**Product**
A five-axis desktop robot arm with a gripper.

**Who needs it and why**
University labs and technical colleges teach motion planning and pick-and-place on ordinary benches. They need an arm that students can program, watch closely and repair.

**Goals**
- Reach: 650 mm, in any direction round the base.
- Payload: 450 g, for pick and place within half the reach, with rests between moves.
- Grip: smooth, flat-sided objects from card thickness to 50 mm wide, held square and by friction alone.
- Repeatability: returns to a taught point within 2 mm.

**Limits**
- Base footprint: no more than 350 × 250 mm.
- Mass: no more than 4 kg without the power supply, so that one person can move it between benches.
- Surroundings: dry, indoors, at room temperature.

**Must fit**
- Bench tops with hand-drilled holes for M5 screws.
- The labs' 12 V, 10 A supplies, with a 5.5 × 2.5 mm barrel plug.
- A computer, by USB micro-B cable.

**Use and care**
- One switch on the arm cuts power to every axis.
- The arm has a safe place to rest with the power off.
- A technician can change a failed drive with hand tools, without soldering.

**Making it**
- 100 arms a year.
- The maker is a small robotics workshop that builds in batches.
- No dedicated moulds or dies. Two fitters assemble everything by hand.

**Design reasoning**

**What 450 g asks of each joint**

The payload weighs 4.4 N. I place the grip point 172 mm beyond the wrist's pitch axis, the forearm at 250 mm, and the elbow 250 mm along and 60 mm across from the shoulder. Stretched out, that gives √(250² + 60²) + 250 + 172 = 679 mm from the shoulder.

The brief asks for full payload only to half reach, but students will stretch the arm, so I size for that. At the shoulder the payload asks 4.4 × 0.679 = 3.0 N m. I estimate the upper arm, forearm, wrist and gripper at 0.5, 0.35, 0.11 and 0.2 kg, and they add about 4.0 N m. The shoulder then needs 7.0 N m, the elbow 3.4 and the wrist pitch 1.0.

**Seven servos, straight on the joints**

Belts from motors in the base would lighten the links, but they add stretch and play against a 2 mm target. I put a bought bus servo directly on each joint, with gears, controller and absolute encoder inside. The large one stalls at 10.6 N m and the small one at 4.1.

Their plugs bear 3 A. A large servo draws 4.4 A at stall, so I limit it to 6.5 N m, or 4.4 × 6.5 / 10.6 = 2.7 A. One large servo can't give the shoulder its 7.0 N m; two give 13. The elbow has 6.5 N m for its 3.4, and the pitch servo is limited to 2.3 N m for its 1.0.

For steady work I allow a fifth of stall: 4.2, 2.1 and 0.8 N m. Full reach exceeds all three, so the arm needs its rests. A counterweight 100 mm behind the shoulder would have to weigh 4.0 / (9.81 × 0.1) = 4.1 kg to balance the links alone, more than the whole arm may weigh.

**Keeping the tipping moment off the waist servo**

With the turret straight on the waist servo's 26 mm horn, 7.0 N m would be a couple of about 270 N in a small output bearing. A bought slewing ring with an 84.5 mm ball race cuts that to about 83 N. A turned aluminium hub centres the ring on the servo's axis. A shim of 0.3 to 0.8 mm, picked at assembly, leaves the weight on the ring, so the servo only turns.

The printed drum holds servo and ring. It stands on two 5 mm ABS sheets, and the lower sheet hides the screw heads. Electronics under the drum would raise the shoulder, so their box goes behind it; the base is then 300 × 204 mm. Four slots, 13 × 5.5 mm, forgive hand-drilled bench holes.

**Links that fold, and horn screws that stay tight**

Both links are sawn 20 × 40 slotted aluminium profile. A printed link of that section would bend some thirty times as much. The elbow's 60 mm offset lets the forearm lie beside the upper arm; with the axis on the link's centreline the two would meet.

Printed ABS forks and brackets join profile to servo. Each is made in two halves, so that it prints flat and solid with its layers along the load. Heat-set brass sleeves stop the horn screws from crushing the plastic. Five screws on half a circle share 6.5 N m unevenly: taken about their centroid, the worst carries 6500 × 12.2 / 464 = 171 N. A clamp force of 1000 N at a friction of 0.2 holds 200 N. That is a thin margin: below 171 / 0.2 = 855 N the joint may slip, so the tightening torque must be worked out, with its scatter, before any arm is built.

Four brass dowels seat the elbow servo in its bracket. They lie 41.5 mm behind the axis, which raises the moment to about 7.2 N m: 7.2 / (2 × 0.027) = 133 N each, or 133 / (4.2 × 4.5) = 7 MPa on the ABS. Their holes are drilled in a jig, since printed holes aren't true enough.

**A gripper that holds a block square**

Fingers on pivots, 60 mm long, would each tilt about 25° to take a 50 mm block. I use two carriages on a 10 mm rail, driven by one crank and two links. Open, the pads stand 57 mm apart at the root and 56 at the tips.

The crank is limited to 1.6 N m. With the link square to the 16 mm crank, where its pull is least, each link pulls 0.8 / 0.016 = 50 N. The carriages run dry, and I estimate that 0.3 of the pull reaches the pads: 15 N each. Rubber pads at a friction of 0.8 hold 2 × 15 × 0.8 = 24 N, and about 12 N at the servo's steady rating, against 4.4 N.

Each carriage guides over 22 mm. Its play lets it tilt 0.4°, so the fingers are toed in by as much. Dirt is the weak point: at a friction of 0.4 the carriages would jam. Friction on a dusty rail must be measured before release; if it comes near that, they need wipers or longer guides.

**Processes for a hundred a year**

Without moulds, the bulky shapes are printed in ABS, and most flat pieces are laser-cut from sheet, such as ABS, acrylic, acetal or aluminium. Holes narrower than the sheet is thick are drilled. The hub, dowels and pivot bushes are turned. The crank and the acetal carriages are milled, because their bores and running faces must be true.

**Power through turning joints**

One daisy chain would push the current of two shoulder servos, the elbow and the wrist through a 3 A plug. Instead, a trunk with 15 A plugs runs from the rear box to a board at the shoulder. That board feeds four branches, each with a 3 A fuse; the waist has its own from the box. I estimate 5.8 A to hold the payload at full reach and 8.4 A to speed it up, within the supply's 10 A.

The trunk makes a slack half turn round the waist hub, which allows ±180° without slip rings. Free loops cross the other joints, and a clip holds the upper arm's lead where it enters the profile's slot.

**Resting without brakes**

The servos have no brakes, so cutting the power drops the arm. A notched cradle on the box's lid takes the upper arm near the end of the shoulder's backward travel. Students must park it there before switching off, with the forearm folded over it. At the end of the elbow's travel the links still lie 36 mm apart, and the forearm would sink into that gap. A printed pad fills it, held by two screws in the upper arm's front slot, 100 mm from the elbow. Without payload the elbow carries 3.4 − 4.4 × 0.422 = 1.5 N m, so the pad bears up to 1.5 / 0.1 = 15 N. Bought brakes for 7.0 and 3.4 N m would weigh far more than the 0.8 kg to spare. Instead, the arm's sweep must be marked on bench and floor, and people must keep out of it until the arm is parked.

The rocker switch lies inside that sweep, since the fingertips reach 257 + 250 + 198 = 705 mm from the shoulder. So each arm comes with a latching stop button in a closed housing, bought to break 10 A at 12 V DC. It plugs in between supply and arm, on 1.5 m of 2 × 1.5 mm² lead, and is fixed at least 900 mm from the waist. It too drops the arm.

**Assembly and service**

The plates, drum and box come first, then hub, ring and turret. Each link goes onto one horn from the side with half its fork, and the other half follows from the other side. The gripper is built outward from the roll horn. Each servo comes out by screws and plugs. The shoulder servos need the turret lifted off, since they are screwed on from below. The waist servo takes longest: the arm leaves the bench, so that its screws can come out through the base, and hub and ring must come off too.

**Against the brief**

- Reach: met, 679 mm. The waist turns ±180°, but the arm must stay higher over the cradle.
- Payload: met on torque; heating over a work cycle is to be tested. Held without rests, I estimate only 140 g at half reach and 30 g at full reach.
- Grip: width met, from closed pads to 56 mm. Force is ample by calculation; pad friction and squareness are to be tested.
- Repeatability: to be tested at full reach, where it is tight. One encoder step is 360 / 4096 = 0.09°, or 1 mm at full reach. Gear play of 0.25° at the waist is 3 mm there, so taught points must be approached slowly and from one side. The play then drops out, and one step each at waist, shoulder, elbow and wrist pitch likely leaves √(1.0² + 1.0² + 0.6² + 0.3²) = 1.6 mm. At worst the last three add up, and √(1.04² + 1.95²) = 2.2 mm misses the target; shoulder encoders twice as fine would bring that to 1.8 mm, and are needed if the test fails.
- Footprint: met, 300 × 204 mm.
- Mass: 3.2 kg by estimate, to be weighed.
- Bench screws, supply plug and USB: met, by 5.5 mm slots for M5, a 5.5 × 2.5 mm socket for 11 A, and a micro-B socket.
- Power switch: met, as all seven servos are fed through it, but it is a rocker on the box and no emergency stop. That is the latching stop button in the 12 V lead, outside the arm's sweep.
- Safe rest: met for the upper arm and forearm, when parked. The gripper has no rest of its own and may sink at the wrist when the power goes, which stays open until a rest for it is drawn; a power cut elsewhere drops the arm, and a risk assessment must settle whether the marked sweep protects people enough.
- Drive changes: met, with hand tools and no soldering; a new servo also needs its bus number and current limit set from the computer.
- Surroundings: met, but for a dry room only, since no joint is sealed.
- Tooling: met, with no moulds or dies. Whether two fitters can build 100 a year is to be tested.

The stop button stands apart from the arm and isn't in the model that follows. It must be in the 12 V lead before any student uses the arm.

design.py (build123d, millimetres) builds the pieces and their assembly, and ends with product, the parts list, where each made piece names the folder of its shop programs. Part 1 of 3:

FILE: design.py
"""Five-axis desktop servo arm with a parallel gripper: 650 mm reach, 450 g payload, seven bus servos."""
import math
from types import SimpleNamespace

from build123d import *


# ---- Axes. At zero the upper arm stands upright and forearm and hand point along +x; positive angles lower the arm.
SHOULDER_Z, UPPER_L, ELBOW_OFFSET, FORE_L, ROLL_FACE = 127, 250, 60, 250, 65
POSE = {"waist": 0, "shoulder": -63.2, "elbow": 40, "wrist pitch": 52, "wrist roll": 44}
LIMITS = {"waist": (-180, 180), "shoulder": (-108, 101), "elbow": (-101, 92), "wrist pitch": (-107, 130), "wrist roll": (-180, 180)}

# ---- Holes and fits
CLEAR = {2: 2.3, 2.5: 2.8, 3: 3.4, 4: 4.5, 5: 5.5}  # clearance holes
PITCH = {2: 0.4, 2.5: 0.45, 3: 0.5, 4: 0.7, 5: 0.8, 8: 0.75}  # coarse, but for the barrel socket's M8
INSERT_L = {3: 5, 4: 6}  # heat-set inserts, in holes of d + 1
SINK = 2.24  # ISO 10642 head, in diameters
FIT = 0.2  # play a side in printed pockets; half of it round the profiles, which are a push fit
SPLIT = 0.25  # each half of a bracket stops this short of the middle, so that its screws clamp

# ---- Bus servos: output along z, foot toward +x. Hole patterns are those of the X series (XM540, XM430).
LARGE = SimpleNamespace(w=33.5, h=58.5, d=44, head=13.75, corner_x=(-10.5, 41.5), corner_y=13.5, side_x=(6.5, 38.5), hole_z=8, foot_y=10,
                        horn=26, proud=2.6, sunk=2, pcd=22, screw=2.5, boss=10, boss_h=2.3, bay_x=20, bay_deep=11, lid_holes=((10.5, 13.5), (24, -13.5)), head_holes=(),
                        stall=10.6, speed=180)
SMALL = SimpleNamespace(w=28.5, h=46.5, d=34, head=11.25, corner_x=(-8, 32), corner_y=11, side_x=(4, 28), hole_z=6, foot_y=8,
                        horn=20.5, proud=2.25, sunk=1.25, pcd=16, screw=2, boss=8, boss_h=1.9, bay_x=17.5, bay_deep=8.5, lid_holes=((7, 11.5), (20, -11.5)), head_holes=((-9, 4),),
                        stall=4.1, speed=276)
CASE_SCREW, CASE_SINK, CASE_TAP, SIDE_TAP = 2.5, 2.5, 5.5, 4.8  # thread, depth of the head's seat, thread under it, thread in sides and foot
CASE_SEAT_D, CASE_CORE = 4.7, 2.1  # the head's seat; the corner threads' core, which runs right through and passes an M2 screw
SHELL_SCREW_D = 2.2  # seats of the small screws that keep the shells together while a case screw is out
BAY_W = 11.5  # cable groove across the back
PLUG, PLUG_IN, PLUG_Y = (9.5, 3.8, 6.5), 3.5, 3  # JST EH, three poles at 2.5 pitch; depth in its socket; half the sockets' distance
PLUG_GRIP = 0.04  # friction lock
IDLER_HUB, IDLER_FLANGE, IDLER_STEP = 3.4, 2, 1.2  # journal and flange are this much under the wheel's boss, which shields them; the flange's height
FORK_HOLES = (-90, -45, 0, 45, 90)  # the five horn holes that a fork takes
PILOT_PLAY = 0.1  # a side, where a cheek or plate seats on the boss of a horn or idler
# A horn screw clamps its sleeve on the horn with 1000 N, which holds 200 N; 6.5 N m asks 171 N of it, and 14 MPa of the ABS round it.
HORN_SLEEVE_D = 4
# Four dowels stand in the corner seats of the elbow and pitch servos; at 7.2 N m each takes 133 N, or 7 MPa in the ABS.
DOWEL_D, DOWEL_L, DOWEL_BORE, DOWEL_TIP, DOWEL_PRESS = 4.2, 4.5, 2.6, CASE_SEAT_D - 0.05, 0.05  # the shank is knurled, and its hole drilled in a jig
DOWEL_EDGE, DOWEL_LEAD = 0.25, 0.1  # chamfers at tip and shank

# ---- Leads
VOLTS, RAIL_AMPS, TRUNK_AMPS, BRANCH_AMPS = 12, 10, 15, 2.8  # the supply; what the trunk's plugs bear; the most that a branch draws
TRUNK_D, LEAD_D, WIRE_D = 4.5, 4, 1.4  # sleeved: the trunk and the six wires to the elbow; three wires; and one wire
LEAD_HOLE, TRUNK_HOLE = 10.5, 14  # pass an EH and an MR30 plug

# ---- Base plate
PLATE_AF, PLATE_T = 204, 5
PLATE_TOP = 2 * PLATE_T
TAIL_X, TAIL_Y, TAIL_CUT = -198, 53, 22
RIM_HOLES = [(x, s * y) for x, y in ((96, 39), (39, 96), (-39, 96), (-85, 49), (-174, 47), (-193, 26)) for s in (-1, 1)]
TABLE_SLOT_R, TABLE_SLOT_L = 90.5, 13  # for M5 table screws

# ---- Waist
FOOT_T, TABLE_T, TABLE_D = 3, 3, 125
FOOT_TOP = SHOULDER_Z - (LARGE.h - LARGE.head)
TABLE_TOP = FOOT_TOP - FOOT_T
TABLE_Z = TABLE_TOP - TABLE_T
FOOT_SIZE = (28, 82)
DRUM_AF, DRUM_TOP_R, DRUM_TOP = 129, 62, 75.5
DRUM_WAIST, DRUM_FLARE_Z = (65.6, 54), 32  # a point of the flare (radius, height), and where it runs out in the corners
DRUM_FLOOR, DRUM_BORE, PILLAR_D, SEAT_H = 6, 117, 11, 3
FLOOR_Z = PLATE_TOP + DRUM_FLOOR
RING_ID, RING_RACE, RING_OD, RING_H, RING_STEP = 60, 84.5, 110, 10, 1  # slewing ring
RING_IN_R, RING_OUT_R, RING_BALL, RING_SINK = 36, 49, 4, 5
RING_PLAY = 0.6  # a side in the drum: the hub centres the ring on the servo's axis before its screws are tightened
RING_Z = TABLE_Z - RING_H - RING_STEP
DIAGONALS = (45, 135, 225, 315)
HUB_Z = FLOOR_Z + LARGE.d + LARGE.proud
SHIM_T = 0.5  # picked from 0.3 to 0.8 at assembly, so that the ring and not the servo carries the arm
HUB_H = TABLE_Z - SHIM_T - HUB_Z
HUB_NECK, HUB_FLANGE, HUB_FLANGE_T, HUB_SPIGOT, HUB_SPIGOT_H, HUB_SEAT = 27, RING_ID - 0.05, 4.5, 16, 3, 10
HUB_PILOT, HUB_SINK_D, HUB_EDGE, SHIM_D = LARGE.boss + 0.03, 4.8, 0.4, 59.5
HUB_SCREWS = [(sx * 20.5, sy * 12.5) for sx in (-1, 1) for sy in (-1, 1)]
CABLE_HOLE = (22, 0)  # the trunk rises here
HUB_HOLES = (([(0, 0)], HUB_SPIGOT + 0.3), (HUB_SCREWS, CLEAR[3]), ([CABLE_HOLE], TRUNK_HOLE))  # in shim and turntable
GROMMET_LIP, GROMMET_LIP_T, GROMMET_L = 15.6, 1.2, TABLE_T + SHIM_T + HUB_FLANGE_T
FOOT_SCREWS = [(sx * LARGE.foot_y, sy * (LARGE.d / 2 + k * LARGE.hole_z)) for sx in (-1, 1) for sy in (-1, 1) for k in (-1, 1)]

# ---- Electronics box and cradle
BOX_X0, BOX_X1, BOX_Y, BOX_CUT, BOX_H, BOX_WALL = -183, -85, 42, 13, 24.5, 2.5
LID_T, BOX_BOSS = 3, 10.6
BOX_TOP = PLATE_TOP + BOX_H
BOX_FLOOR = PLATE_TOP + BOX_WALL
LID_TOP = BOX_TOP + LID_T
BOX_SCREWS = [(x, s * 37.3) for x in (-167, -108) for s in (-1, 1)]
BOARD_X0, BOARD_Y0, BOARD_L, BOARD_W, BOARD_T, BOARD_Z = -180, -9, 72, 37, 1.6, 17
BOARD_HOLES = [(x, y) for x in (12.5, 55) for y in (4.5, BOARD_W - 4.5)]
JACK_Y, JACK_Z, JACK_BUSH, JACK_BUSH_L, JACK_L, JACK_TAB_L = 10, 25.5, 8, 5.5, 11, 3.5  # socket for a 5.5 x 2.5 barrel plug
INLET_PORT, TERMINAL_PITCH = (27.5, JACK_Y - BOARD_Y0), 5.08  # its terminal on the board
LAMP_Y, LAMP_Z, LAMP_HOLE = 27.5, 2, 4  # power lamp on the board's rear edge
PORT_Y, LINK_PORT_X, SWITCH_PORT = (17, 31), 64.5, (40.5, 18)  # the trunk's and the waist's socket on the board's front edge, the adapter's socket, the switch's terminal
TRUNK_Z, LEAD_Z = 24.5, 21.5  # heights of the trunk and the waist's lead between box and drum
ADAPTER, ADAPTER_X0, ADAPTER_Y, ADAPTER_HOLES = (48, 18, 14.6), -180, -19.2, (10, 38)  # USB bus adapter
USB_WINDOW = (12, 9.5)  # takes the largest grip of a USB micro-B plug, 10.6 x 8.5
SWITCH_X, SWITCH_Z, SWITCH_CUT = -143, 24, (19.2, 13)
CRADLE_X0, CRADLE_X1, CRADLE_Y, CRADLE_TOP, CRADLE_SLOPE = -118, -93, 30, 103.5, 14
CRADLE_FOOT_X, CRADLE_FOOT_T = -127, 4
NOTCH = ((20.5, -18.8), (20.5, -13), (27, 0))  # half width, height from the top; the arm reaches its floor at the end of the shoulder's range
ARCH = ((21.5, 0), (11, 22))  # half width, height from the lid

# ---- Shoulder cover
COVER_T, SHEET_T = 9, 2
COVER = ((35, -42), (35, -35.5), (18.5, -18), (18.5, -3), (11, -3), (8.5, -5.5))  # half outline (y, z) from the shoulder axis
COVER_ROOM = ((10.5, -43), (10.5, -35.2), (28.5, -35.2), (28.5, -31.8), (16.3, -18.8), (16.3, -12.6), (10.8, -9.6), (8.5, -7.4))
OUTLET_Z, OUTLET_DEEP = -20, TRUNK_D - 0.6  # where the arm's lead leaves; its notch is shallower than the lead is thick
SPLITTER = ((7.6, -31.2), (7.6, -34.8), (28.1, -34.8), (28.1, -31.9), (15.9, -18.9), (15.9, -12.9), (10.5, -9.9), (8.3, -7.8))  # half outline of the shoulder board
SPLITTER_T, SPLITTER_GAP, SPLITTER_SEAT_Y, SPLITTER_SCREW = 1.2, 2.2, 20.5, 2.2  # it stands this far off the servos; where its seats begin; its tapping screws
SPLITTER_HOLES = [(s * 23.5, -31.5) for s in (-1, 1)]
TRUNK_PORT_Z, SHOULDER_PORT_Y, SHOULDER_PORT_Z, ARM_PORT = -18, 8.7, -LARGE.bay_x, (14, -32.7)  # its sockets' pins: the trunk's, the shoulder servos' on its back, the elbow's and the wrist's
COVER_SCREWS = [(s * (LARGE.d / 2 + k * LARGE.hole_z), -LARGE.side_x[i]) for s in (-1, 1) for k, i in ((-1, 0), (-1, 1), (1, 1))]

# ---- Links: 20 x 40 profile with slot 6, in brackets of two halves each
PROFILE_T, PROFILE_W, PROFILE_CORE, SLOT_Y = 20, 40, 4.2, 10
SLOT = ((3.1, 0), (3.1, 1.6), (5.5, 1.6), (5.5, 3.4), (2.8, 6.1))  # half width, depth
PROFILE_VOID = ((0, 8.2), (2.9, 8.2), (2.9, 6), (6.1, 2.8))
LINK_START, UPPER_CUT, FORE_CUT = 35, 210, 170
FORK_HALF, CHEEK_T, CHEEK_TIP, CHEEK_BAY = 15, 3, 4, 6.8  # half height, cheek, radius round its outer screws, radius of its mouth round the horn's boss
CHEEK_WEB, CHEEK_WEB_X, CHEEK_RUN_OUT = 2, 14, (5, 25)  # it is this much thicker beyond the horn; its chamfer runs out before the screws
TIE_HOLE, TIE_HOLES = 2.2, [(25, -10), (25, 10)]
FORK_SCREWS = (41.5, 55.5)  # along the link
SHOULDER_IN, SHOULDER_CORNER, SHOULDER_END, SHOULDER_END_Y = LARGE.d + LARGE.proud, 31, 60, 25
SHOULDER_ARCH, SHOULDER_BEVEL = (32.4, 28), 32.8  # its inner face in the middle and at the cheek, and where that face's bevel begins
SHOULDER_WINDOW = ((26, 34), (41, 34), (26, 50))
LEAD_WAY, LEAD_WAY_SECTION = (37, 32.5, -8.3), ((5.3, -2.7), (5.3, 2.2), (0, 7.5))  # where it starts; 10.6 wide for a plug of 9.5; gabled, to print without support
ELBOW_IN, ELBOW_ROOT, ELBOW_END = LARGE.d / 2 + LARGE.proud, 31, 66
ELBOW_Y = ELBOW_IN + CHEEK_T
ELBOW_OUTLINE = ((-13.5, 210), (14.5, 210), (27, 227), (27, 269), (11, 269), (-13.5, 252.5))
BRACKET_Y = LARGE.d / 2 + DOWEL_L
ELBOW_SCREWS, WINDOW_Y, WINDOW_R = (224, 238), 17, 2
WRIST_Y, WRIST_SEAT = 25, SMALL.d / 2 + DOWEL_L
WRIST_OUTLINE = ((177, 14), (214, 17.5), (222, 17.5), (224.5, 15))  # upper half
WRIST_RELIEF = ((219.3, 17.6), (222, 14.9))  # room for the roll servo at full pitch
WRIST_SCREWS = (186, 200)
WRIST_WAY = (LINK_START + FORE_CUT, 19.6, 7.2)  # the lead's groove along the pitch servo's back, inside the bracket: start, floor, half height
REST_OUTLINE = ((10, 130), (15, 130), (15, 144), (17, 146), (46.1, 146), (46.4, 154), (17, 154), (15, 156), (15, 170), (10, 170))  # the forearm reaches its top at the end of the elbow's range
REST_SCREWS = (136, 164)
CLIP_Z, CLIP_L, CLIP_T, CLIP_BACK = 65, 11, 1.6, 2  # place, length, legs, back
CLIP_BARB, CLIP_PLAY, CLIP_GRIP = 1.2, 0.3, 0.4  # play under the lip and at the legs' roots; the grip is how far each leg is drawn into the profile, beside its barb

# ---- Wrist
WRIST_IN = SMALL.d / 2 + SMALL.proud
ROLL_X = ROLL_FACE - WRIST_IN
WRIST_HOLES = [(ROLL_X + k * SMALL.hole_z, z) for k in (-1, 1) for z in SMALL.side_x]
WRIST_TIP, WRIST_BAY, WRIST_FRONT, WRIST_TOP = 3.2, SMALL.boss / 2 + PILOT_PLAY, 55, 31.5
WRIST_UPPER_ARC, WRIST_LOWER_ARC = ((19, 15.5), (34, 26)), ((28, -8), (55, 2.5))
WRIST_WINDOW = (23, 3, 12.5, 5.6, 22)  # middle, size, slant
SPACER_D, SPACER_L = 5, WRIST_IN - SMALL.w / 2
SPACER_SHANK, SPACER_HOLE = (3.55, 1.8), 3.5  # its knurled shank keeps it in the plate

# ---- Gripper, along x from the pitch axis
BACK_T, BACK_R, GRIP_SPACER_T, FRONT_T = 3, 19, 5, 3
SPACER_WINDOW = (14, 24)  # in the spacer's sides
CASE_BOLT, CASE_BOLT_L = 2, BACK_T + GRIP_SPACER_T + SMALL.d + FRONT_T  # M2 x 45, flush with the back plate
GRIP_BACK = ROLL_FACE + BACK_T + GRIP_SPACER_T
FRONT_X = GRIP_BACK + SMALL.d
CORNERS = [(s * SMALL.corner_y, z) for s in (-1, 1) for z in SMALL.corner_x]
POST_Y, POST_D, POST_L, POST_STUD, POST_TAP, WING_R, FRONT_HOLE = 46, 5, 15, 8, 7, 5.5, 22.6
WING_ROOT = (17, -14)  # where its upper and lower edge leave the servo's side
RAIL, RAIL_L = 10, 102
RAIL_SLOT = ((1.6, 0), (1.6, 1), (2.6, 1), (2.6, 1.7), (1.4, 2.9))  # half width, depth
RAIL_X = FRONT_X + FRONT_T + POST_L + RAIL / 2
CRANK_X = FRONT_X + SMALL.proud
CRANK_R, CRANK_HUB, CRANK_END, CRANK_BOSS = 16, 21.8, 9, 7
CRANK_STEP, CRANK_T, CRANK_H, CRANK_SINK, CRANK_SINK_D, CRANK_EDGE = 2.6, 4.8, 6.8, 2.7, 4.2, 0.6  # heights over the horn; seats of the horn screws; chamfer toward the front plate
CRANK_PILOT = SMALL.boss + 0.1
ROD_L, ROD_T, ROD_W, ROD_BOW = 23.5, 3, 10, 4
BUSH_D, BUSH_L, BUSH_BORE, BUSH_FLANGE, BUSH_FLANGE_T = 4.5, 3.3, 3.1, 7, 0.5
PIVOT_X = CRANK_X + CRANK_H
LUG_X = PIVOT_X + BUSH_L + BUSH_FLANGE_T
CARRIAGE_X0, CARRIAGE_X1, CARRIAGE_W, CARRIAGE_H = 122, 139.5, 13.5, 26
GUIDE_L, COLLAR_X, COLLAR_H, COLLAR_EDGE = 22, 127, 17, 1.5  # a collar lengthens its way on the rail; it is open behind, to pass the post
TUNNEL, RELIEF_D, RELIEF_AT = RAIL + 0.15, 3.2, 4.3  # that way, with drilled corners
PIVOT_Y, PIVOT_Z, PIVOT_TAP = 7, 9, 9.5  # from the inner face and the rail; depth of its thread
LOCK_X, LOCK_L = 125, 5  # set screw that locks the pivot's screw
FINGER_SCREW_Y, FINGER_INSERT_D, FINGER_INSERT_L = 7.5, 4, 4
KEY_Z, KEY_D, KEY_L, KEY_DEEP = 9, 3.4, 11, 11.4  # the finger's keys, and the length of their grooves
FINGER = ((CARRIAGE_X1, 13), (141, 13), (151, 25), (194, 25), (197.5, 21.5))  # upper half
FINGER_ROOT_T, FINGER_TIP_T, FINGER_SKIN, FINGER_RIM, RIB_Z, RIB_T = CARRIAGE_W, 5.5, 2.5, 3.6, 7.5, 2.4
FINGER_SEAT, FINGER_WINDOW, POCKET_X = 143.5, (4, 8), 145.3  # its screw's head lies in the window
TOE_IN = 0.4  # degrees: as much as the carriage tilts in its play, so that the pads close flat
PAD_T, PAD_X, PAD_INSET = 1.5, 151, 0.5
JAW, JAW_SHUT, JAW_OPEN = 17, PAD_T - 0.3, POST_Y - POST_D / 2 - CARRIAGE_W  # inner face from the middle: as set, with the pads squeezed, against the post
GRIP_X = 172

BOTTOM = (Align.CENTER, Align.CENTER, Align.MIN)
TOP = (Align.CENTER, Align.CENTER, Align.MAX)
CUT = Mode.SUBTRACT


def side(y):
    """Sketch plane with x to the right and z up; it extrudes toward -y."""
    return Plane.XZ.offset(-y)


def across(x):
    """Sketch plane with y to the right and z up; it extrudes toward +x."""
    return Plane.YZ.offset(x)


def polar(r, angles):
    return [(r * math.cos(math.radians(a)), r * math.sin(math.radians(a))) for a in angles]


def mirror_u(half):
    """A whole outline from its right half."""
    return [*half, *((-u, v) for u, v in reversed(half) if u)]


def mirror_v(half):
    """A whole outline from its upper half."""
    return [*half, *((u, -v) for u, v in reversed(half) if v)]


def ccw(points):
    area = sum(a[0] * b[1] - b[0] * a[1] for a, b in zip(points, [*points[1:], points[0]]))
    return list(points) if area > 0 else list(reversed(points))


def prism(plane, points, amount):
    """A polygon, extruded from its plane."""
    with BuildPart(mode=Mode.PRIVATE) as solid:
        with BuildSketch(plane):
            Polygon(*ccw(points), align=None)
        extrude(amount=amount)
    return solid.part


def pins(plane, points, d, amount):
    """Cylinders at points of a plane: holes or bosses."""
    with BuildPart(mode=Mode.PRIVATE) as solid:
        with BuildSketch(plane):
            with Locations(*points):
                Circle(d / 2)
        extrude(amount=amount)
    return solid.part


def block(x0, x1, y0, y1, z0, z1):
    return prism(Plane.XY.offset(z0), [(x0, y0), (x1, y0), (x1, y1), (x0, y1)], z1 - z0)


def level(z):
    return Plane.XY.offset(z)


def crank_angle(jaw):
    """Angle of the crank pin from the rail's direction, with the carriage's inner face at jaw."""
    reach = math.hypot(jaw + PIVOT_Y, PIVOT_Z)
    return math.degrees(math.atan2(PIVOT_Z, jaw + PIVOT_Y) + math.acos((reach**2 + CRANK_R**2 - ROD_L**2) / (2 * reach * CRANK_R)))


# ======== Base ========
def plate_outline():
    a, b = PLATE_AF / 2, PLATE_AF / 2 * math.tan(math.pi / 8)
    return ccw(mirror_v([(a, b), (b, a), (-b, a), (TAIL_Y - a - b, TAIL_Y), (TAIL_X + TAIL_CUT, TAIL_Y), (TAIL_X, TAIL_Y - TAIL_CUT)]))


def base_layer(drum_hole, box_hole, rim_hole):
    with BuildSketch(mode=Mode.PRIVATE) as layer:
        Polygon(*plate_outline(), align=None)
        with PolarLocations(TABLE_SLOT_R, 4, DIAGONALS[0]):
            SlotOverall(TABLE_SLOT_L, CLEAR[5], mode=CUT)
        for points, d in ((polar(RING_OUT_R, DIAGONALS), drum_hole), (BOX_SCREWS, box_hole), (RIM_HOLES, rim_hole), (WAIST_SCREWS, 7)):  # the last let the waist servo's screws out
            with Locations(*points):
                Circle(d / 2, mode=CUT)
    return layer.sketch


def make_lower_plate():
    with BuildPart() as plate:
        extrude(base_layer(9, 7, CLEAR[3]), PLATE_T)  # hides the heads of the drum's and the box's screws
        with Locations(Plane.XY.rotated((180, 0, 0))), Locations(*RIM_HOLES):
            CounterSinkHole(CLEAR[3] / 2, 3 * SINK / 2, PLATE_T, 90)
    return plate.part


def make_upper_plate():
    with BuildPart() as plate:
        extrude(base_layer(CLEAR[4], CLEAR[3], 4), PLATE_T)
    return plate.part


def servo_corners(s):
    return [(x, k * s.corner_y) for x in s.corner_x for k in (-1, 1)]


WAIST_SCREWS = [(y, x) for x, y in servo_corners(LARGE)]  # the waist servo's foot points to +y
LEAD_Y = [BOARD_Y0 + y for y in PORT_Y]
LEAD_HOLES = (((LEAD_Y[0], TRUNK_Z), TRUNK_HOLE), ((LEAD_Y[1], LEAD_Z), LEAD_HOLE))  # in box and drum
GROMMET_X = GROMMET_L - DRUM_AF / 2


def make_drum():
    corner = DRUM_AF / 2 / math.cos(math.pi / 8) + 0.1
    seat = RING_OD / 2 + RING_PLAY
    with BuildPart() as drum:
        with BuildSketch(Plane.XZ):  # round at the top, flaring into the eight corners
            with BuildLine():
                Polyline((DRUM_TOP_R, DRUM_TOP), (0, DRUM_TOP), (0, PLATE_TOP), (corner, PLATE_TOP), (corner, DRUM_FLARE_Z))
                ThreePointArc((corner, DRUM_FLARE_Z), DRUM_WAIST, (DRUM_TOP_R, DRUM_TOP))
            make_face()
        revolve(axis=Axis.Z)
        with BuildSketch():
            RegularPolygon(DRUM_AF / 2, 8, major_radius=False, rotation=22.5)
        extrude(amount=DRUM_TOP, mode=Mode.INTERSECT)
        with BuildSketch(Plane.XZ):  # room, with the slewing ring's place and its lead-in
            Polygon((0, FLOOR_Z), (DRUM_BORE / 2, FLOOR_Z), (DRUM_BORE / 2, RING_Z - 8), (seat, RING_Z - 4), (seat, DRUM_TOP - 1), (seat + 1, DRUM_TOP), (0, DRUM_TOP), align=None)
        revolve(axis=Axis.Z, mode=CUT)
        with BuildSketch(level(FLOOR_Z)):  # four ribs carry the ring
            with PolarLocations(RING_OUT_R + PILLAR_D / 4, 4, DIAGONALS[0]):
                SlotCenterToCenter(PILLAR_D / 2, PILLAR_D)
        extrude(amount=RING_Z - FLOOR_Z)
        with BuildSketch(level(FLOOR_Z)):  # seat of the servo
            with Locations((0, LARGE.h / 2 - LARGE.head)):
                Rectangle(LARGE.w + 5, LARGE.h + 5)
                Rectangle(LARGE.w + 2 * FIT, LARGE.h + 2 * FIT, mode=CUT)
        extrude(amount=SEAT_H)
        add(block(-DRUM_BORE / 2 - 1, GROMMET_X, LEAD_Y[0] - GROMMET_LIP / 2 - 1, LEAD_Y[0] + GROMMET_LIP / 2, FLOOR_Z, TRUNK_Z + GROMMET_LIP))  # flat seat of the trunk's grommet
        add(pins(across(GROMMET_X), [LEAD_HOLES[0][0]], GROMMET_LIP + 2 * FIT, 2), mode=CUT)
        add(pins(level(RING_Z), polar(RING_OUT_R, DIAGONALS), 5, -8), mode=CUT)
        add(pins(level(PLATE_TOP), polar(RING_OUT_R, DIAGONALS), 5, 8), mode=CUT)
        with Locations(*[Plane((x, y, PLATE_TOP), z_dir=(0, 0, -1)) for x, y in WAIST_SCREWS]):
            CounterSinkHole(CLEAR[2.5] / 2, 2.5 * SINK / 2, DRUM_FLOOR, 90)
        with BuildSketch(across(-DRUM_AF / 2)):  # teardrop holes for the two leads
            for middle, d in LEAD_HOLES:
                with Locations(middle):
                    Circle(d / 2)
                    Rectangle(d / 2, d / 2, rotation=45, align=Align.MIN)
        extrude(amount=14, mode=CUT)
    return drum.part


def box_outline(inset=0):
    with BuildSketch(mode=Mode.PRIVATE) as outline:
        cut = BOX_CUT - inset * (2 - math.sqrt(2))
        x0, x1, y = BOX_X0 + inset, BOX_X1 - inset, BOX_Y - inset
        Polygon(*ccw(mirror_v([(x1, y), (x0 + cut, y), (x0, y - cut)])), align=None)
        fillet(outline.vertices().group_by(Axis.X)[-1], 1.5)
        with Locations(*BOX_SCREWS):
            Circle(BOX_BOSS / 2, mode=CUT if inset else Mode.ADD)
    return outline.sketch


BOARD_SCREWS = [(BOARD_X0 + x, BOARD_Y0 + y) for x, y in BOARD_HOLES]
ADAPTER_SCREWS = [(ADAPTER_X0 + x, ADAPTER_Y) for x in ADAPTER_HOLES]
USB_Z = BOX_FLOOR + ADAPTER[2] / 2


def make_box():
    with BuildPart() as box:
        with BuildSketch(level(PLATE_TOP)):
            add(box_outline())
        extrude(amount=BOX_H)
        with BuildSketch(level(BOX_FLOOR)):
            add(box_outline(BOX_WALL))
        extrude(amount=BOX_H, mode=CUT)
        add(pins(level(BOX_FLOOR), BOARD_SCREWS, 8, BOARD_Z - BOX_FLOOR))
        add(pins(level(BOARD_Z), BOARD_SCREWS, 4, -5.8), mode=CUT)
        add(pins(level(BOX_TOP), BOX_SCREWS, 4, -11), mode=CUT)
        add(pins(level(PLATE_TOP), BOX_SCREWS, 4, 7), mode=CUT)
        with Locations(*[Plane((x, y, PLATE_TOP), z_dir=(0, 0, -1)) for x, y in ADAPTER_SCREWS]):
            CounterSinkHole(CLEAR[2.5] / 2, 2.5 * SINK / 2, BOX_WALL, 90)
        with BuildSketch(across(BOX_X0)):  # supply, lamp and USB
            with Locations((JACK_Y, JACK_Z)):
                Circle(JACK_BUSH / 2 + FIT)
            with Locations((BOARD_Y0 + LAMP_Y, BOARD_Z + BOARD_T + LAMP_Z)):
                Circle(LAMP_HOLE / 2)
            with Locations((ADAPTER_Y, USB_Z)):
                RectangleRounded(*USB_WINDOW, 1)
        extrude(amount=BOX_WALL, mode=CUT)
        with BuildSketch(side(BOX_Y)):
            with Locations((SWITCH_X, SWITCH_Z)):
                Rectangle(*SWITCH_CUT)
        extrude(amount=BOX_WALL, mode=CUT)
        for middle, d in LEAD_HOLES:
            add(pins(across(BOX_X1), [middle], d, -BOX_WALL), mode=CUT)
    return box.part


def make_lid():
    with BuildPart() as lid:
        with BuildSketch():
            add(box_outline())
            with Locations(*BOX_SCREWS):
                Circle(CLEAR[3] / 2, mode=CUT)
        extrude(amount=LID_T)
    return lid.part


def make_cradle():
    """The upper arm lies in its notch when the power is off."""
    fall = math.tan(math.radians(CRADLE_SLOPE))
    slope = Plane((CRADLE_X1, 0, CRADLE_TOP), x_dir=(0, 1, 0), z_dir=(1, 0, fall))
    with BuildPart() as cradle:
        add(prism(side(CRADLE_Y), [(CRADLE_X0, LID_TOP), (CRADLE_X1, LID_TOP), (CRADLE_X1, CRADLE_TOP), (CRADLE_X0, CRADLE_TOP - fall * (CRADLE_X1 - CRADLE_X0))], 2 * CRADLE_Y))
        chamfer(cradle.edges().filter_by(Axis.Z), 0.8)
        with BuildSketch(level(LID_TOP)):
            with Locations(((CRADLE_FOOT_X + BOX_X1) / 2, 0)):
                RectangleRounded(BOX_X1 - CRADLE_FOOT_X, 2 * BOX_Y, 1.5)
            with Locations(*BOX_SCREWS[2:]):
                Circle(BOX_BOSS / 2)
                Circle(CLEAR[3] / 2, mode=CUT)
        extrude(amount=CRADLE_FOOT_T)
        add(prism(slope.offset(5), mirror_u([*NOTCH, (NOTCH[-1][0], 5)]), -45), mode=CUT)
        add(prism(across(CRADLE_FOOT_X), mirror_u([(y, LID_TOP + z) for y, z in ARCH]), BOX_X1 - CRADLE_FOOT_X), mode=CUT)
    return cradle.part


def make_hub_board():
    with BuildPart() as board:
        with BuildSketch():
            Rectangle(BOARD_L, BOARD_W, align=Align.MIN)
            with Locations(*BOARD_HOLES):
                Circle(3.2 / 2, mode=CUT)
        extrude(amount=BOARD_T)
    return board.part


# ======== Waist and shoulder ========
def make_waist_hub():
    """Couples the waist servo's horn to the turntable. Its bore on the horn's boss and its rim in the slewing ring put both on one axis."""
    under = HUB_H - HUB_FLANGE_T
    with BuildPart() as hub:
        with BuildSketch(Plane.XZ) as section:
            Polygon((HUB_PILOT / 2, 0), (HUB_NECK / 2, 0), (HUB_NECK / 2, under), (HUB_FLANGE / 2, under), (HUB_FLANGE / 2, HUB_H), (HUB_SPIGOT / 2, HUB_H),
                    (HUB_SPIGOT / 2, HUB_H + HUB_SPIGOT_H), (HUB_PILOT / 2, HUB_H + HUB_SPIGOT_H), align=None)
            chamfer([v for v in section.vertices() if v.Y < 0.1 or v.X > HUB_NECK / 2 + 1 or v.Y > HUB_H + 1], HUB_EDGE)
        revolve(axis=Axis.Z)
        add(pins(Plane.XY, polar(LARGE.pcd / 2, DIAGONALS), CLEAR[2.5], HUB_H), mode=CUT)
        add(pins(level(HUB_SEAT), polar(LARGE.pcd / 2, DIAGONALS), HUB_SINK_D, HUB_H), mode=CUT)
        add(pins(level(under), HUB_SCREWS, 3, HUB_FLANGE_T), mode=CUT)
        add(pins(level(under), [CABLE_HOLE], TRUNK_HOLE, HUB_FLANGE_T), mode=CUT)
    return hub.part


def make_hub_shim():
    with BuildPart() as shim:
        with BuildSketch():
            Circle(SHIM_D / 2)
            for points, d in HUB_HOLES:
                with Locations(*points):
                    Circle(d / 2, mode=CUT)
        extrude(amount=SHIM_T)
    return shim.part


def make_turntable():
    with BuildPart() as table:
        with BuildSketch():
            Circle(TABLE_D / 2)
            for points, d in (*HUB_HOLES, (polar(RING_IN_R, DIAGONALS), CLEAR[5])):
                with Locations(*points):
                    Circle(d / 2, mode=CUT)
        extrude(amount=TABLE_T)
        with Locations(Plane.XY.rotated((180, 0, 0))), Locations(*FOOT_SCREWS):
            CounterSinkHole(CLEAR[2.5] / 2, 2.5 * SINK / 2, TABLE_T, 90)
    return table.part


def make_servo_foot():
    with BuildPart() as foot:
        with BuildSketch():
            RectangleRounded(*FOOT_SIZE, 3)
            with Locations(*FOOT_SCREWS):
                Circle(FOOT_T / 2, mode=CUT)
        extrude(amount=FOOT_T)
    return foot.part


def cover_face():
    with BuildSketch(mode=Mode.PRIVATE) as face:
        Polygon(*ccw(mirror_u(COVER)), align=None)
        fillet(face.vertices(), 2)
        with Locations(*COVER_SCREWS):
            Circle(CLEAR[2.5] / 2, mode=CUT)
    return face.sketch


def make_cover_frame():
    """Ties the fronts of the shoulder servos, and holds the shoulder board, which is screwed in from behind."""
    seat = SPLITTER_GAP + SPLITTER_T
    with BuildPart() as frame:
        extrude(cover_face(), COVER_T)
        add(prism(Plane.XY, mirror_u(COVER_ROOM), seat), mode=CUT)
        with BuildSketch():  # the room's outer corners stay, as the board's seats
            Polygon(*ccw(mirror_u(COVER_ROOM)), align=None)
            Rectangle(2 * SPLITTER_SEAT_Y, -2 * COVER_ROOM[0][1], mode=Mode.INTERSECT)
        extrude(amount=COVER_T, mode=CUT)
        add(pins(level(seat), SPLITTER_HOLES, 0.8 * SPLITTER_SCREW, COVER_T), mode=CUT)
        add(block(0, COVER[0][0], OUTLET_Z - TRUNK_D / 2, OUTLET_Z + TRUNK_D / 2, COVER_T - OUTLET_DEEP, COVER_T), mode=CUT)  # the plate clamps the arm's lead in this notch
    return frame.part


def make_shoulder_board():
    """Splits the trunk into four fused branches."""
    with BuildPart() as board:
        with BuildSketch() as face:
            Polygon(*ccw(mirror_u(SPLITTER)), align=None)
            fillet(face.vertices(), 0.8)
            with Locations(*SPLITTER_HOLES):
                Circle(2.5 / 2, mode=CUT)
        extrude(amount=SPLITTER_T)
    return board.part


def make_cover_plate():
    with BuildPart() as plate:
        extrude(cover_face(), SHEET_T)
    return plate.part


# ======== Links and their brackets ========
def slot_outlines(half, middles):
    """T-slots of a profile: (u, v) of the middle of each mouth and the way in."""
    whole = [*half, *((-w, d) for w, d in reversed(half))]
    return [[(u + du * d - dv * w, v + dv * d + du * w) for w, d in whole] for u, v, du, dv in middles]


def profile_slots():
    t, w = PROFILE_T / 2, PROFILE_W / 2
    return slot_outlines(SLOT, [(t, -SLOT_Y, -1, 0), (t, SLOT_Y, -1, 0), (0, w, 0, -1), (-t, SLOT_Y, 1, 0), (-t, -SLOT_Y, 1, 0), (0, -w, 0, 1)])


def profile_section():
    with BuildSketch(mode=Mode.PRIVATE) as section:
        RectangleRounded(PROFILE_T, PROFILE_W, 1)
        for outline in profile_slots():
            Polygon(*ccw(outline), align=None, mode=CUT)
        Polygon(*ccw(mirror_v([(x, y) for y, x in PROFILE_VOID] + [(-x, y) for y, x in reversed(PROFILE_VOID)])), align=None, mode=CUT)
        with Locations((0, -SLOT_Y), (0, SLOT_Y)):
            Circle(PROFILE_CORE / 2, mode=CUT)
    return section.sketch


def make_upper_arm():
    with BuildPart() as link:
        extrude(profile_section(), UPPER_CUT)
    return link.part


def make_forearm():
    with BuildPart() as link:
        extrude(profile_section(), FORE_CUT)
    return link.part


def cheek_inside(y):
    """A cheek's inner face from its thick web to its tip, link along +x; y is the horn's face."""
    return [(CHEEK_WEB_X + CHEEK_WEB, y - CHEEK_WEB), (CHEEK_WEB_X, y), (-CHEEK_TIP, y)]


def cheek_ears(y, bevel):
    """Fills a cheek's chamfers toward its tip, so that the sleeves have a full rim."""
    full, none = CHEEK_RUN_OUT
    return prism(level(-FORK_HALF), [(-CHEEK_TIP, y), (-CHEEK_TIP, y + CHEEK_T), (full, y + CHEEK_T), (none, y + CHEEK_T - bevel), (none, y)], 2 * FORK_HALF)


def cheek_end(y):
    """What is cut from a cheek's end, link along +x: it seats on the horn's boss and ends round the outer screws."""
    r, pilot = LARGE.pcd / 2, LARGE.boss / 2 + PILOT_PLAY
    with BuildPart(mode=Mode.PRIVATE) as waste:
        with BuildSketch(side(y)):
            Rectangle(2 * CHEEK_TIP, 2 * FORK_HALF + 2, align=(Align.MAX, Align.CENTER))
            Circle(pilot)
            with Locations((0, -r), (0, r)):
                Circle(CHEEK_TIP, mode=CUT)
            with Locations(*polar(r, FORK_HOLES)):
                Circle(HORN_SLEEVE_D / 2)
        extrude(amount=-CHEEK_T)
        with Locations(side(y + CHEEK_T)):
            Cone(CHEEK_BAY, pilot, CHEEK_BAY - pilot, align=BOTTOM)
        add(pins(side(y + CHEEK_T), TIE_HOLES, TIE_HOLE, CHEEK_T + CHEEK_WEB))
    return waste.part


def socket(start, end, mouth, side_play=0):
    """Room for half the profile, link along x, with a lead-in at the end named mouth."""
    t, w, lead = PROFILE_T / 2 + FIT / 2, PROFILE_W / 2 + side_play, math.copysign(0.6, start + end - 2 * mouth)
    other = start + end - mouth
    return prism(side(w), mirror_v([(other, t), (mouth + lead, t), (mouth, t + abs(lead))]), w)


def window(outline, axis):
    """Half a cable window that opens along the axis, with round corners at its end."""
    with BuildPart(mode=Mode.PRIVATE) as way:
        add(prism(side(WINDOW_Y), outline, WINDOW_Y))
        end = way.faces().sort_by(Axis.Y)[-1].edges()
        fillet([e for e in end if abs(e.tangent_at(0.5).dot(axis.direction)) > 0.7], WINDOW_R)
    return way.part


def make_shoulder_fork():
    """One of two like halves, link along +x."""
    out, web, (crown, spring), bevel = SHOULDER_IN + CHEEK_T, SHOULDER_IN - CHEEK_WEB, SHOULDER_ARCH, 1.5
    with BuildPart() as fork:
        with BuildSketch(level(-FORK_HALF)):
            with BuildLine():
                TangentArc((crown, SPLIT), (spring, web), tangent=(0, 1))
                Polyline((spring, web), *cheek_inside(SHOULDER_IN), (-CHEEK_TIP, out), (SHOULDER_CORNER, out), (SHOULDER_END, SHOULDER_END_Y), (SHOULDER_END, SPLIT), (crown, SPLIT))
            make_face()
        extrude(amount=2 * FORK_HALF)
        chamfer([e for e in fork.edges() if abs(e.center().Z) > FORK_HALF - 0.1 and (e.center().Y > out - 0.1 or e.center().X > crown + 1 and e.center().Y > 1)], bevel)
        add(cheek_ears(SHOULDER_IN, bevel))
        for s in (-1, 1):
            add(prism(side(web), [(SHOULDER_BEVEL, s * FORK_HALF), (spring - 1, s * FORK_HALF), (spring - 1, s * (FORK_HALF - SHOULDER_BEVEL + spring - 1))], web), mode=CUT)
        add(cheek_end(SHOULDER_IN), mode=CUT)
        add(socket(LINK_START, SHOULDER_END, SHOULDER_END, FIT / 2), mode=CUT)  # the horns set the halves apart, and the profile has play between them
        add(prism(level(-FORK_HALF), [(x, y) for y, x in SHOULDER_WINDOW], 2 * FORK_HALF), mode=CUT)
        add(pins(level(-FORK_HALF), [(x, SLOT_Y) for x in FORK_SCREWS], CLEAR[5], 2 * FORK_HALF), mode=CUT)
        add(prism(Plane(LEAD_WAY, x_dir=(0, 0, 1), z_dir=(2, -1, 0)), mirror_u(LEAD_WAY_SECTION), 30), mode=CUT)  # the lead's way from the window
    return fork.part


def make_cable_clip():
    """Snaps into the side slots, and pinches the lead on the profile's face. Its legs are drawn unsprung, and press with 2.7 N."""
    t, w = PROFILE_T / 2, PROFILE_W / 2
    root, pad, catch, rise = w + CLIP_PLAY, w - CLIP_GRIP, SLOT[0][0] - CLIP_PLAY, t + TRUNK_D - 0.1
    leg = [(t, root), (catch + 1.6, pad), (catch, pad), (catch, pad - CLIP_BARB), (catch - 0.8, pad - CLIP_BARB), (-2, root), (-2, root + 0.9), (catch, pad + CLIP_T), (t, root + CLIP_T)]
    far = [(t, 7), (rise, 12), (rise, w - 1), (t + 1.5, root), *leg, (t + 2.4, root + CLIP_T), (rise + CLIP_BACK, w + 0.2), (rise + CLIP_BACK, 11.2), (t + CLIP_BACK, 6.2)]
    near = [(t + CLIP_BACK, 1 - root - CLIP_T), (t + CLIP_BACK - 1, -root - CLIP_T), *((x, -y) for x, y in reversed(leg))]
    with BuildPart() as clip:
        with BuildSketch():
            Polygon(*ccw(far + near), align=None)
        extrude(amount=CLIP_L)
    return clip.part


def make_forearm_pad():
    """The folded forearm lies on it when the power is off. It stands on the upper arm's front, beside the lead's slot."""
    with BuildPart() as rest:
        add(prism(side(0), REST_OUTLINE, PROFILE_W / 2))
        add(pins(across(PROFILE_T / 2), [(-SLOT_Y, z) for z in REST_SCREWS], CLEAR[5], 10), mode=CUT)
    return rest.part


def make_elbow_bracket_left():
    """Wraps the upper arm's end, and holds the elbow servo square to it."""
    t, start = PROFILE_T / 2, ELBOW_OUTLINE[0][1]
    foot = ELBOW_OFFSET + LARGE.head - LARGE.h
    with BuildPart() as bracket:
        add(prism(side(BRACKET_Y), ELBOW_OUTLINE, BRACKET_Y - SPLIT))
        chamfer(bracket.faces().sort_by(Axis.Y)[-1].edges(), 2.6)
        add(socket(start, LINK_START + UPPER_CUT, start).rotate(Axis.Y, -90), mode=CUT)
        add(block(foot - FIT, ELBOW_OFFSET, 0, LARGE.d / 2, UPPER_L - LARGE.w / 2 - FIT, UPPER_L + LARGE.w / 2 + FIT), mode=CUT)
        add(window([(t - 1, 212.5), (17, 219), (30, 219), (30, 225.5), (t - 1, 225.5)], Axis.X), mode=CUT)  # cable window
        add(pins(side(BRACKET_Y), [(0, z) for z in ELBOW_SCREWS], CLEAR[5], 10), mode=CUT)
        add(pins(side(BRACKET_Y), ELBOW_CASE_SCREWS, DOWEL_D - DOWEL_PRESS, DOWEL_L), mode=CUT)
    return bracket.part


ELBOW_CASE_SCREWS = [(ELBOW_OFFSET - LARGE.corner_x[1], UPPER_L + s * LARGE.corner_y) for s in (-1, 1)]
WRIST_CASE_SCREWS = [(FORE_L - SMALL.corner_x[1], s * SMALL.corner_y) for s in (-1, 1)]


def make_elbow_bracket_right():
    with BuildPart() as bracket:
        add(mirror(make_elbow_bracket_left(), Plane.XZ, mode=Mode.PRIVATE))
    return bracket.part


def make_elbow_fork():
    """One of two like halves, link along +x."""
    t, web, bevel = PROFILE_T / 2, ELBOW_IN - CHEEK_WEB, 2.4
    with BuildPart() as fork:
        add(prism(level(-FORK_HALF), [(ELBOW_ROOT, SPLIT), (ELBOW_ROOT, web - 2), (ELBOW_ROOT - 2, web), *cheek_inside(ELBOW_IN), (-CHEEK_TIP, ELBOW_Y), (ELBOW_END, ELBOW_Y), (ELBOW_END, SPLIT)], 2 * FORK_HALF))
        chamfer([e for e in fork.edges() if (e.center().Y > ELBOW_Y - 0.1 and e.center().X > 0) or (e.center().X > ELBOW_END - 0.1 and e.center().Y > 1)], bevel)
        add(cheek_ears(ELBOW_IN, bevel))
        add(cheek_end(ELBOW_IN), mode=CUT)
        add(socket(LINK_START, ELBOW_END, ELBOW_END), mode=CUT)
        for s in (-1, 1):  # cable windows
            add(window([(39.5, s * (t - 1)), (39.5, s * (FORK_HALF + 1)), (45, s * (FORK_HALF + 1)), (52, s * (t - 1))], Axis.Z), mode=CUT)
        add(pins(side(ELBOW_Y), [(x, 0) for x in FORK_SCREWS], CLEAR[5], 10), mode=CUT)
    return fork.part


def make_wrist_bracket():
    """One of two like halves: holds the pitch servo in line with the forearm."""
    t, start = PROFILE_T / 2, WRIST_OUTLINE[0][0]
    foot = FORE_L + SMALL.head - SMALL.h
    with BuildPart() as bracket:
        add(prism(side(WRIST_Y), mirror_v([(start, WRIST_OUTLINE[0][1] - 2), (start + 2, WRIST_OUTLINE[0][1]), *WRIST_OUTLINE[1:]]), WRIST_Y - SPLIT))
        chamfer(bracket.faces().sort_by(Axis.Y)[-1].edges(), 2.2)
        add(socket(start, LINK_START + FORE_CUT, start), mode=CUT)
        add(block(foot - FIT, FORE_L, 0, SMALL.d / 2, -SMALL.w / 2 - FIT, SMALL.w / 2 + FIT), mode=CUT)
        for s in (-1, 1):
            add(prism(side(SMALL.d / 2), [(x, s * z) for x, z in (*WRIST_RELIEF, (WRIST_RELIEF[1][0], t), (FORE_L, t), (FORE_L, WRIST_RELIEF[0][1]))], SMALL.d / 2), mode=CUT)
            add(prism(side(WINDOW_Y), [(197, s * (t - 1)), (204.5, s * 16), (204.5, s * 18), (210.5, s * 18), (210.5, s * 13), (205, s * 6), (197, s * 6)], WINDOW_Y), mode=CUT)  # cable window
        add(pins(side(WRIST_Y), [(x, 0) for x in WRIST_SCREWS], CLEAR[5], 10), mode=CUT)
        add(block(WRIST_WAY[0], FORE_L, 0, WRIST_WAY[1], -WRIST_WAY[2], WRIST_WAY[2]), mode=CUT)
        add(pins(side(WRIST_SEAT), WRIST_CASE_SCREWS, DOWEL_D - DOWEL_PRESS, DOWEL_L), mode=CUT)
        add(pins(side(WRIST_Y), WRIST_CASE_SCREWS, 5, WRIST_Y - WRIST_SEAT), mode=CUT)
    return bracket.part


def make_servo_dowel():
    """Its knurl is pressed into a bracket from inside. Its tip fills a corner seat of the servo, whose face lies at z = 0; the screw clamps metal on metal."""
    with BuildPart() as dowel:
        Cylinder(DOWEL_D / 2, DOWEL_L, align=BOTTOM)
        Cylinder(DOWEL_TIP / 2, CASE_SINK, align=TOP)
        chamfer(dowel.edges().sort_by(Axis.Z)[0], DOWEL_EDGE)
        chamfer(dowel.edges().sort_by(Axis.Z)[-1], DOWEL_LEAD)
        add(pins(level(-CASE_SINK), [(0, 0)], DOWEL_BORE, CASE_SINK + DOWEL_L), mode=CUT)
    return dowel.part


def make_wrist_plate():
    r = SMALL.pcd / 2
    edge = r + WRIST_TIP
    with BuildPart() as plate:
        with BuildSketch() as face:
            with BuildLine():
                ThreePointArc((0, -edge), *WRIST_LOWER_ARC)
                Polyline(WRIST_LOWER_ARC[1], (WRIST_FRONT, WRIST_TOP), (WRIST_UPPER_ARC[1][0] + 3.5, WRIST_TOP), WRIST_UPPER_ARC[1])
                ThreePointArc(WRIST_UPPER_ARC[1], WRIST_UPPER_ARC[0], (0, edge))
                Line((0, edge), (0, -edge))
            make_face()
            fillet([v for v in face.vertices() if v.X > WRIST_UPPER_ARC[1][0] + 1], 2.5)
            Circle(WRIST_BAY, mode=CUT)
            with Locations((0, -r), (0, r)):
                Circle(WRIST_TIP)
            with Locations(WRIST_WINDOW[:2]):
                RectangleRounded(*WRIST_WINDOW[2:4], 1, rotation=WRIST_WINDOW[4], mode=CUT)
            for points, d in ((polar(r, FORK_HOLES), CLEAR[2]), (WRIST_HOLES, SPACER_HOLE)):
                with Locations(*points):
                    Circle(d / 2, mode=CUT)
        extrude(amount=SHEET_T)
    return plate.part


# ======== Gripper ========
SMALL_FOOT = SMALL.h - SMALL.head


def make_back_plate():
    with BuildPart() as plate:
        with BuildSketch() as face:
            Rectangle(SMALL.w, SMALL_FOOT, align=(Align.CENTER, Align.MIN))
            fillet(face.vertices().group_by(Axis.Y)[-1], 2)
            Circle(BACK_R)
            for points, d in (([(0, 0)], SMALL.boss + 0.3), (polar(SMALL.pcd / 2, (0, 90, 180, 270)), CLEAR[2]), (CORNERS, CASE_BOLT)):
                with Locations(*points):
                    Circle(d / 2, mode=CUT)
        extrude(amount=BACK_T)
    return plate.part


def make_gripper_spacer():
    """Lifts the gripper servo over the heads of the roll horn's screws."""
    with BuildPart() as spacer:
        with BuildSketch() as face:
            with Locations((0, SMALL.h / 2 - SMALL.head)):
                Rectangle(SMALL.w, SMALL.h)
            chamfer(face.vertices(), 1.8)
            Circle(SMALL.pcd / 2 + 2.2, mode=CUT)
            with Locations((0, 21)):
                RectangleRounded(16, 14, 3, mode=CUT)
            with Locations(*CORNERS):
                Circle(CLEAR[CASE_BOLT] / 2, mode=CUT)
        extrude(amount=GRIP_SPACER_T)
        add(block(-SMALL.w, SMALL.w, *SPACER_WINDOW, 1.2, GRIP_SPACER_T), mode=CUT)
    return spacer.part


def make_front_plate():
    w, (upper, lower) = SMALL.w / 2, WING_ROOT

    def touch(z, s):
        """Where the edge from (w, z) runs into the round end of the wing."""
        turn = math.atan2(z, w - POST_Y) - s * math.acos(WING_R / math.hypot(z, w - POST_Y))
        return POST_Y + WING_R * math.cos(turn), WING_R * math.sin(turn)

    with BuildPart() as plate:
        with BuildSketch() as face:
            Polygon(*ccw(mirror_u([(w, SMALL_FOOT), (w, upper), touch(upper, 1), touch(lower, -1), (w, lower)])), align=None)
            for z, r in ((SMALL_FOOT, 2), (upper, 16), (lower, 40)):
                fillet([v for v in face.vertices() if abs(v.Y - z) < 0.01], r)
            with Locations((-POST_Y, 0), (POST_Y, 0)):
                Circle(WING_R)
            for points, d in (([(0, 0)], FRONT_HOLE), ([(-POST_Y, 0), (POST_Y, 0)], CLEAR[3]), (CORNERS, CLEAR[CASE_BOLT])):
                with Locations(*points):
                    Circle(d / 2, mode=CUT)
        extrude(amount=FRONT_T)
    return plate.part


def rail_section():
    h = RAIL / 2
    with BuildSketch(mode=Mode.PRIVATE) as section:
        RectangleRounded(RAIL, RAIL, 0.5)
        for outline in slot_outlines(RAIL_SLOT, [(h, 0, -1, 0), (0, h, 0, -1), (-h, 0, 1, 0), (0, -h, 0, 1)]):
            Polygon(*ccw(outline), align=None, mode=CUT)
    return section.sketch


def make_rail():
    with BuildPart() as rail:
        extrude(rail_section(), RAIL_L / 2, both=True)
        add(pins(across(-RAIL / 2), [(0, -POST_Y), (0, POST_Y)], 3, RAIL), mode=CUT)
    return rail.part


CRANK_PINS = [(-CRANK_R, 0), (CRANK_R, 0)]

def crank_outline():
    with BuildSketch(mode=Mode.PRIVATE) as outline:
        with BuildLine():
            CenterArc((0, 0), CRANK_HUB / 2, 0, 360)
        make_face()
        turn = math.degrees(math.acos((CRANK_HUB - CRANK_END) / 2 / CRANK_R))
        (hx, hy), (ex, ey) = polar(CRANK_HUB / 2, [turn])[0], polar(CRANK_END / 2, [turn])[0]
        Polygon(*ccw(mirror_u([(hx, hy), (CRANK_R + ex, ey), (CRANK_R + ex, -ey), (hx, -hy)])), align=None)
        with Locations(*CRANK_PINS):
            Circle(CRANK_END / 2)
    return outline.sketch


def make_crank():
    with BuildPart() as crank:
        Cylinder(CRANK_HUB / 2, CRANK_STEP, align=BOTTOM)
        chamfer(crank.edges().sort_by(Axis.Z)[0], CRANK_EDGE)
        with BuildSketch(level(CRANK_STEP)):
            add(crank_outline())
        extrude(amount=CRANK_T - CRANK_STEP)
        add(pins(level(CRANK_T), CRANK_PINS, CRANK_BOSS, CRANK_H - CRANK_T))
        add(pins(Plane.XY, CRANK_PINS, 3, CRANK_H), mode=CUT)
        add(pins(Plane.XY, [(0, 0)], CRANK_PILOT, CRANK_T), mode=CUT)
        add(pins(Plane.XY, polar(SMALL.pcd / 2, DIAGONALS), CLEAR[2], CRANK_T), mode=CUT)
        add(pins(level(CRANK_T), polar(SMALL.pcd / 2, DIAGONALS), CRANK_SINK_D, -CRANK_SINK), mode=CUT)
    return crank.part


def make_gripper_link():
    """Bowed, to pass round the crank's middle when the fingers shut."""
    with BuildPart() as link:
        with BuildSketch():
            with BuildLine(mode=Mode.PRIVATE) as bow:
                ThreePointArc((0, 0), (ROD_L / 2, -ROD_BOW), (ROD_L, 0))
            SlotArc(bow.edge(), ROD_W)
            with Locations((0, 0), (ROD_L, 0)):
                Circle(BUSH_D / 2 + 0.1, mode=CUT)
        extrude(amount=ROD_T)
    return link.part


def make_pivot_bush():
    """The link turns on its sleeve. At the crank it drops into the link's eye, flange up; at the carriage it stands on its flange."""
    with BuildPart() as bush:
        Cylinder(BUSH_D / 2, BUSH_L, align=TOP)
        chamfer(bush.edges().sort_by(Axis.Z)[0], 0.2)
        Cylinder(BUSH_FLANGE / 2, BUSH_FLANGE_T, align=BOTTOM)
        Hole(BUSH_BORE / 2)
    return bush.part


RELIEFS = [(sx * RELIEF_AT, sz * RELIEF_AT) for sx in (-1, 1) for sz in (-1, 1)]
KEYS = [(CARRIAGE_X1, s * KEY_Z) for s in (-1, 1)]


def carriage_outline():
    h, lug = CARRIAGE_H / 2, BUSH_FLANGE / 2 + FIT - PIVOT_Z
    root = lug + CARRIAGE_X0 - LUG_X
    with BuildSketch(mode=Mode.PRIVATE) as outline:
        Polygon((LUG_X, -h), (CARRIAGE_X1, -h), (CARRIAGE_X1, h), (CARRIAGE_X0, h), (CARRIAGE_X0, root), (LUG_X, lug), align=None)
        fillet([v for v in outline.vertices() if abs(v.Y - root) < 0.01], 4.5)
        chamfer([v for v in outline.vertices() if abs(v.Y) > h - 0.01 and v.X < RAIL_X], 0.5)
    return outline.sketch


def collar_outline():
    with BuildSketch(mode=Mode.PRIVATE) as outline:
        with Locations((COLLAR_X, 0)):
            Rectangle(CARRIAGE_X1 - COLLAR_X, COLLAR_H, align=(Align.MIN, Align.CENTER))
        chamfer(outline.vertices().group_by(Axis.X)[-1], COLLAR_EDGE)
    return outline.sketch


def make_carriage():
    """y runs outward from the inner face. It runs dry, at a friction of 0.2, and passes on 0.3 of the link's pull; it would jam at 0.4."""
    with BuildPart() as carriage:
        with BuildSketch(side(CARRIAGE_W)):
            add(carriage_outline())
        extrude(amount=CARRIAGE_W)
        with BuildSketch(side(GUIDE_L)):
            add(collar_outline())
        extrude(amount=GUIDE_L - CARRIAGE_W)
        with BuildSketch(side(GUIDE_L)):
            with Locations((RAIL_X, 0)):
                Rectangle(TUNNEL, TUNNEL)
                with Locations(*RELIEFS):
                    Circle(RELIEF_D / 2)
        extrude(amount=GUIDE_L, mode=CUT)
        add(pins(side(0), KEYS, KEY_D, -KEY_DEEP), mode=CUT)  # grooves for the finger's keys
        add(pins(across(LUG_X), [(PIVOT_Y, -PIVOT_Z)], 3, PIVOT_TAP), mode=CUT)
        add(pins(across(LUG_X), [(PIVOT_Y, -PIVOT_Z)], 3 - PITCH[3], PIVOT_TAP + 1), mode=CUT)
        add(pins(side(CARRIAGE_W), [(LOCK_X, -PIVOT_Z)], 3, CARRIAGE_W - PIVOT_Y), mode=CUT)
        add(pins(across(LUG_X), [(FINGER_SCREW_Y, 0)], FINGER_INSERT_D, CARRIAGE_X1 - LUG_X), mode=CUT)
    return carriage.part


TOE = Pos(CARRIAGE_X1, 0, 0) * Rot(0, 0, -TOE_IN) * Pos(-CARRIAGE_X1, 0, 0)  # the finger on its carriage


def make_finger():
    """y runs outward from its inner face. Its screw is reached from the tip, along the middle pocket."""
    root, tip, square = FINGER[0][0], FINGER[-1][0], TOE.inverse()
    with BuildPart() as finger:
        add(prism(side(0), mirror_v([(root - 1, FINGER[0][1]), *FINGER[1:]]), -FINGER_ROOT_T))
        add(prism(level(-30), [(root - 1, 0), (tip, 0), (tip, FINGER_TIP_T), (root - 1, FINGER_ROOT_T)], 60), mode=Mode.INTERSECT)
        chamfer([e for e in finger.faces().sort_by(Axis.Y)[-1].edges() if e.center().X > root - 0.9], 2.2)  # the root stays square, and bears over its whole width
        add(square * block(root - 2, root, -1, FINGER_ROOT_T + 1, -30, 30), mode=CUT)
        with BuildSketch(side(FINGER_SKIN)):  # three pockets between the ribs
            Polygon(*ccw(mirror_v([(POCKET_X, FINGER[1][1] - 1), (FINGER[2][0] + 2, FINGER[2][1] - FINGER_RIM), (tip - 5, FINGER[2][1] - FINGER_RIM)])), align=None)
            with Locations((root, -RIB_Z), (root, RIB_Z)):
                Rectangle(tip - root, RIB_T, align=(Align.MIN, Align.CENTER), mode=CUT)
        extrude(amount=-FINGER_ROOT_T, mode=CUT)
        add(square * block(FINGER_SEAT, FINGER_SEAT + FINGER_WINDOW[0], -1, FINGER_ROOT_T, -FINGER_WINDOW[1] / 2, FINGER_WINDOW[1] / 2), mode=CUT)
        add(square * pins(across(root), [(FINGER_SCREW_Y, 0)], CLEAR[3], FINGER_SEAT - root), mode=CUT)
        add(pins(side(0), KEYS, KEY_D - 2 * FIT, -KEY_L))
    return finger.part


def make_grip_pad():
    """Self-adhesive rubber, cut to the finger's outline."""
    (_, half), (corner, _), (tip, end) = FINGER[2:]
    with BuildPart() as pad:
        with BuildSketch() as face:
            Polygon(*ccw(mirror_v([(PAD_X, half - PAD_INSET), (corner - PAD_INSET, half - PAD_INSET), (tip - PAD_INSET, end - PAD_INSET)])), align=None)
            fillet(face.vertices(), 1)
        extrude(amount=PAD_T)
    return pad.part


# ======== Bought units ========
def thread(d, start, end, male=False):
    return {"male": male, "d": d, "pitch": PITCH[d], "from": list(start), "to": list(end)}


def case_threads(s):
    foot, face = s.h - s.head, s.d / 2
    holes = [thread(CASE_SCREW, (x, k * s.w / 2, j * s.hole_z), (x, k * (s.w / 2 - SIDE_TAP), j * s.hole_z)) for x in s.side_x for k in (-1, 1) for j in (-1, 1)]
    holes += [thread(CASE_SCREW, (foot, k * s.foot_y, j * s.hole_z), (foot - SIDE_TAP, k * s.foot_y, j * s.hole_z)) for k in (-1, 1) for j in (-1, 1)]
    holes += [thread(3, (0, 0, s.sunk - face), (0, 0, s.sunk + 5 - face))]
    holes += [thread(CASE_SCREW, (x, y, j * (face - CASE_SINK)), (x, y, j * (face - CASE_SINK - CASE_TAP))) for x, y in servo_corners(s) for j in (-1, 1)]
    return holes


def plug_face(grip=0):
    with BuildSketch(mode=Mode.PRIVATE) as face:
        Rectangle(PLUG[0] + grip, PLUG[1])
        with Locations((0, PLUG[1] / 2)):
            Rectangle(3, 1.2)  # key
    return face.sketch
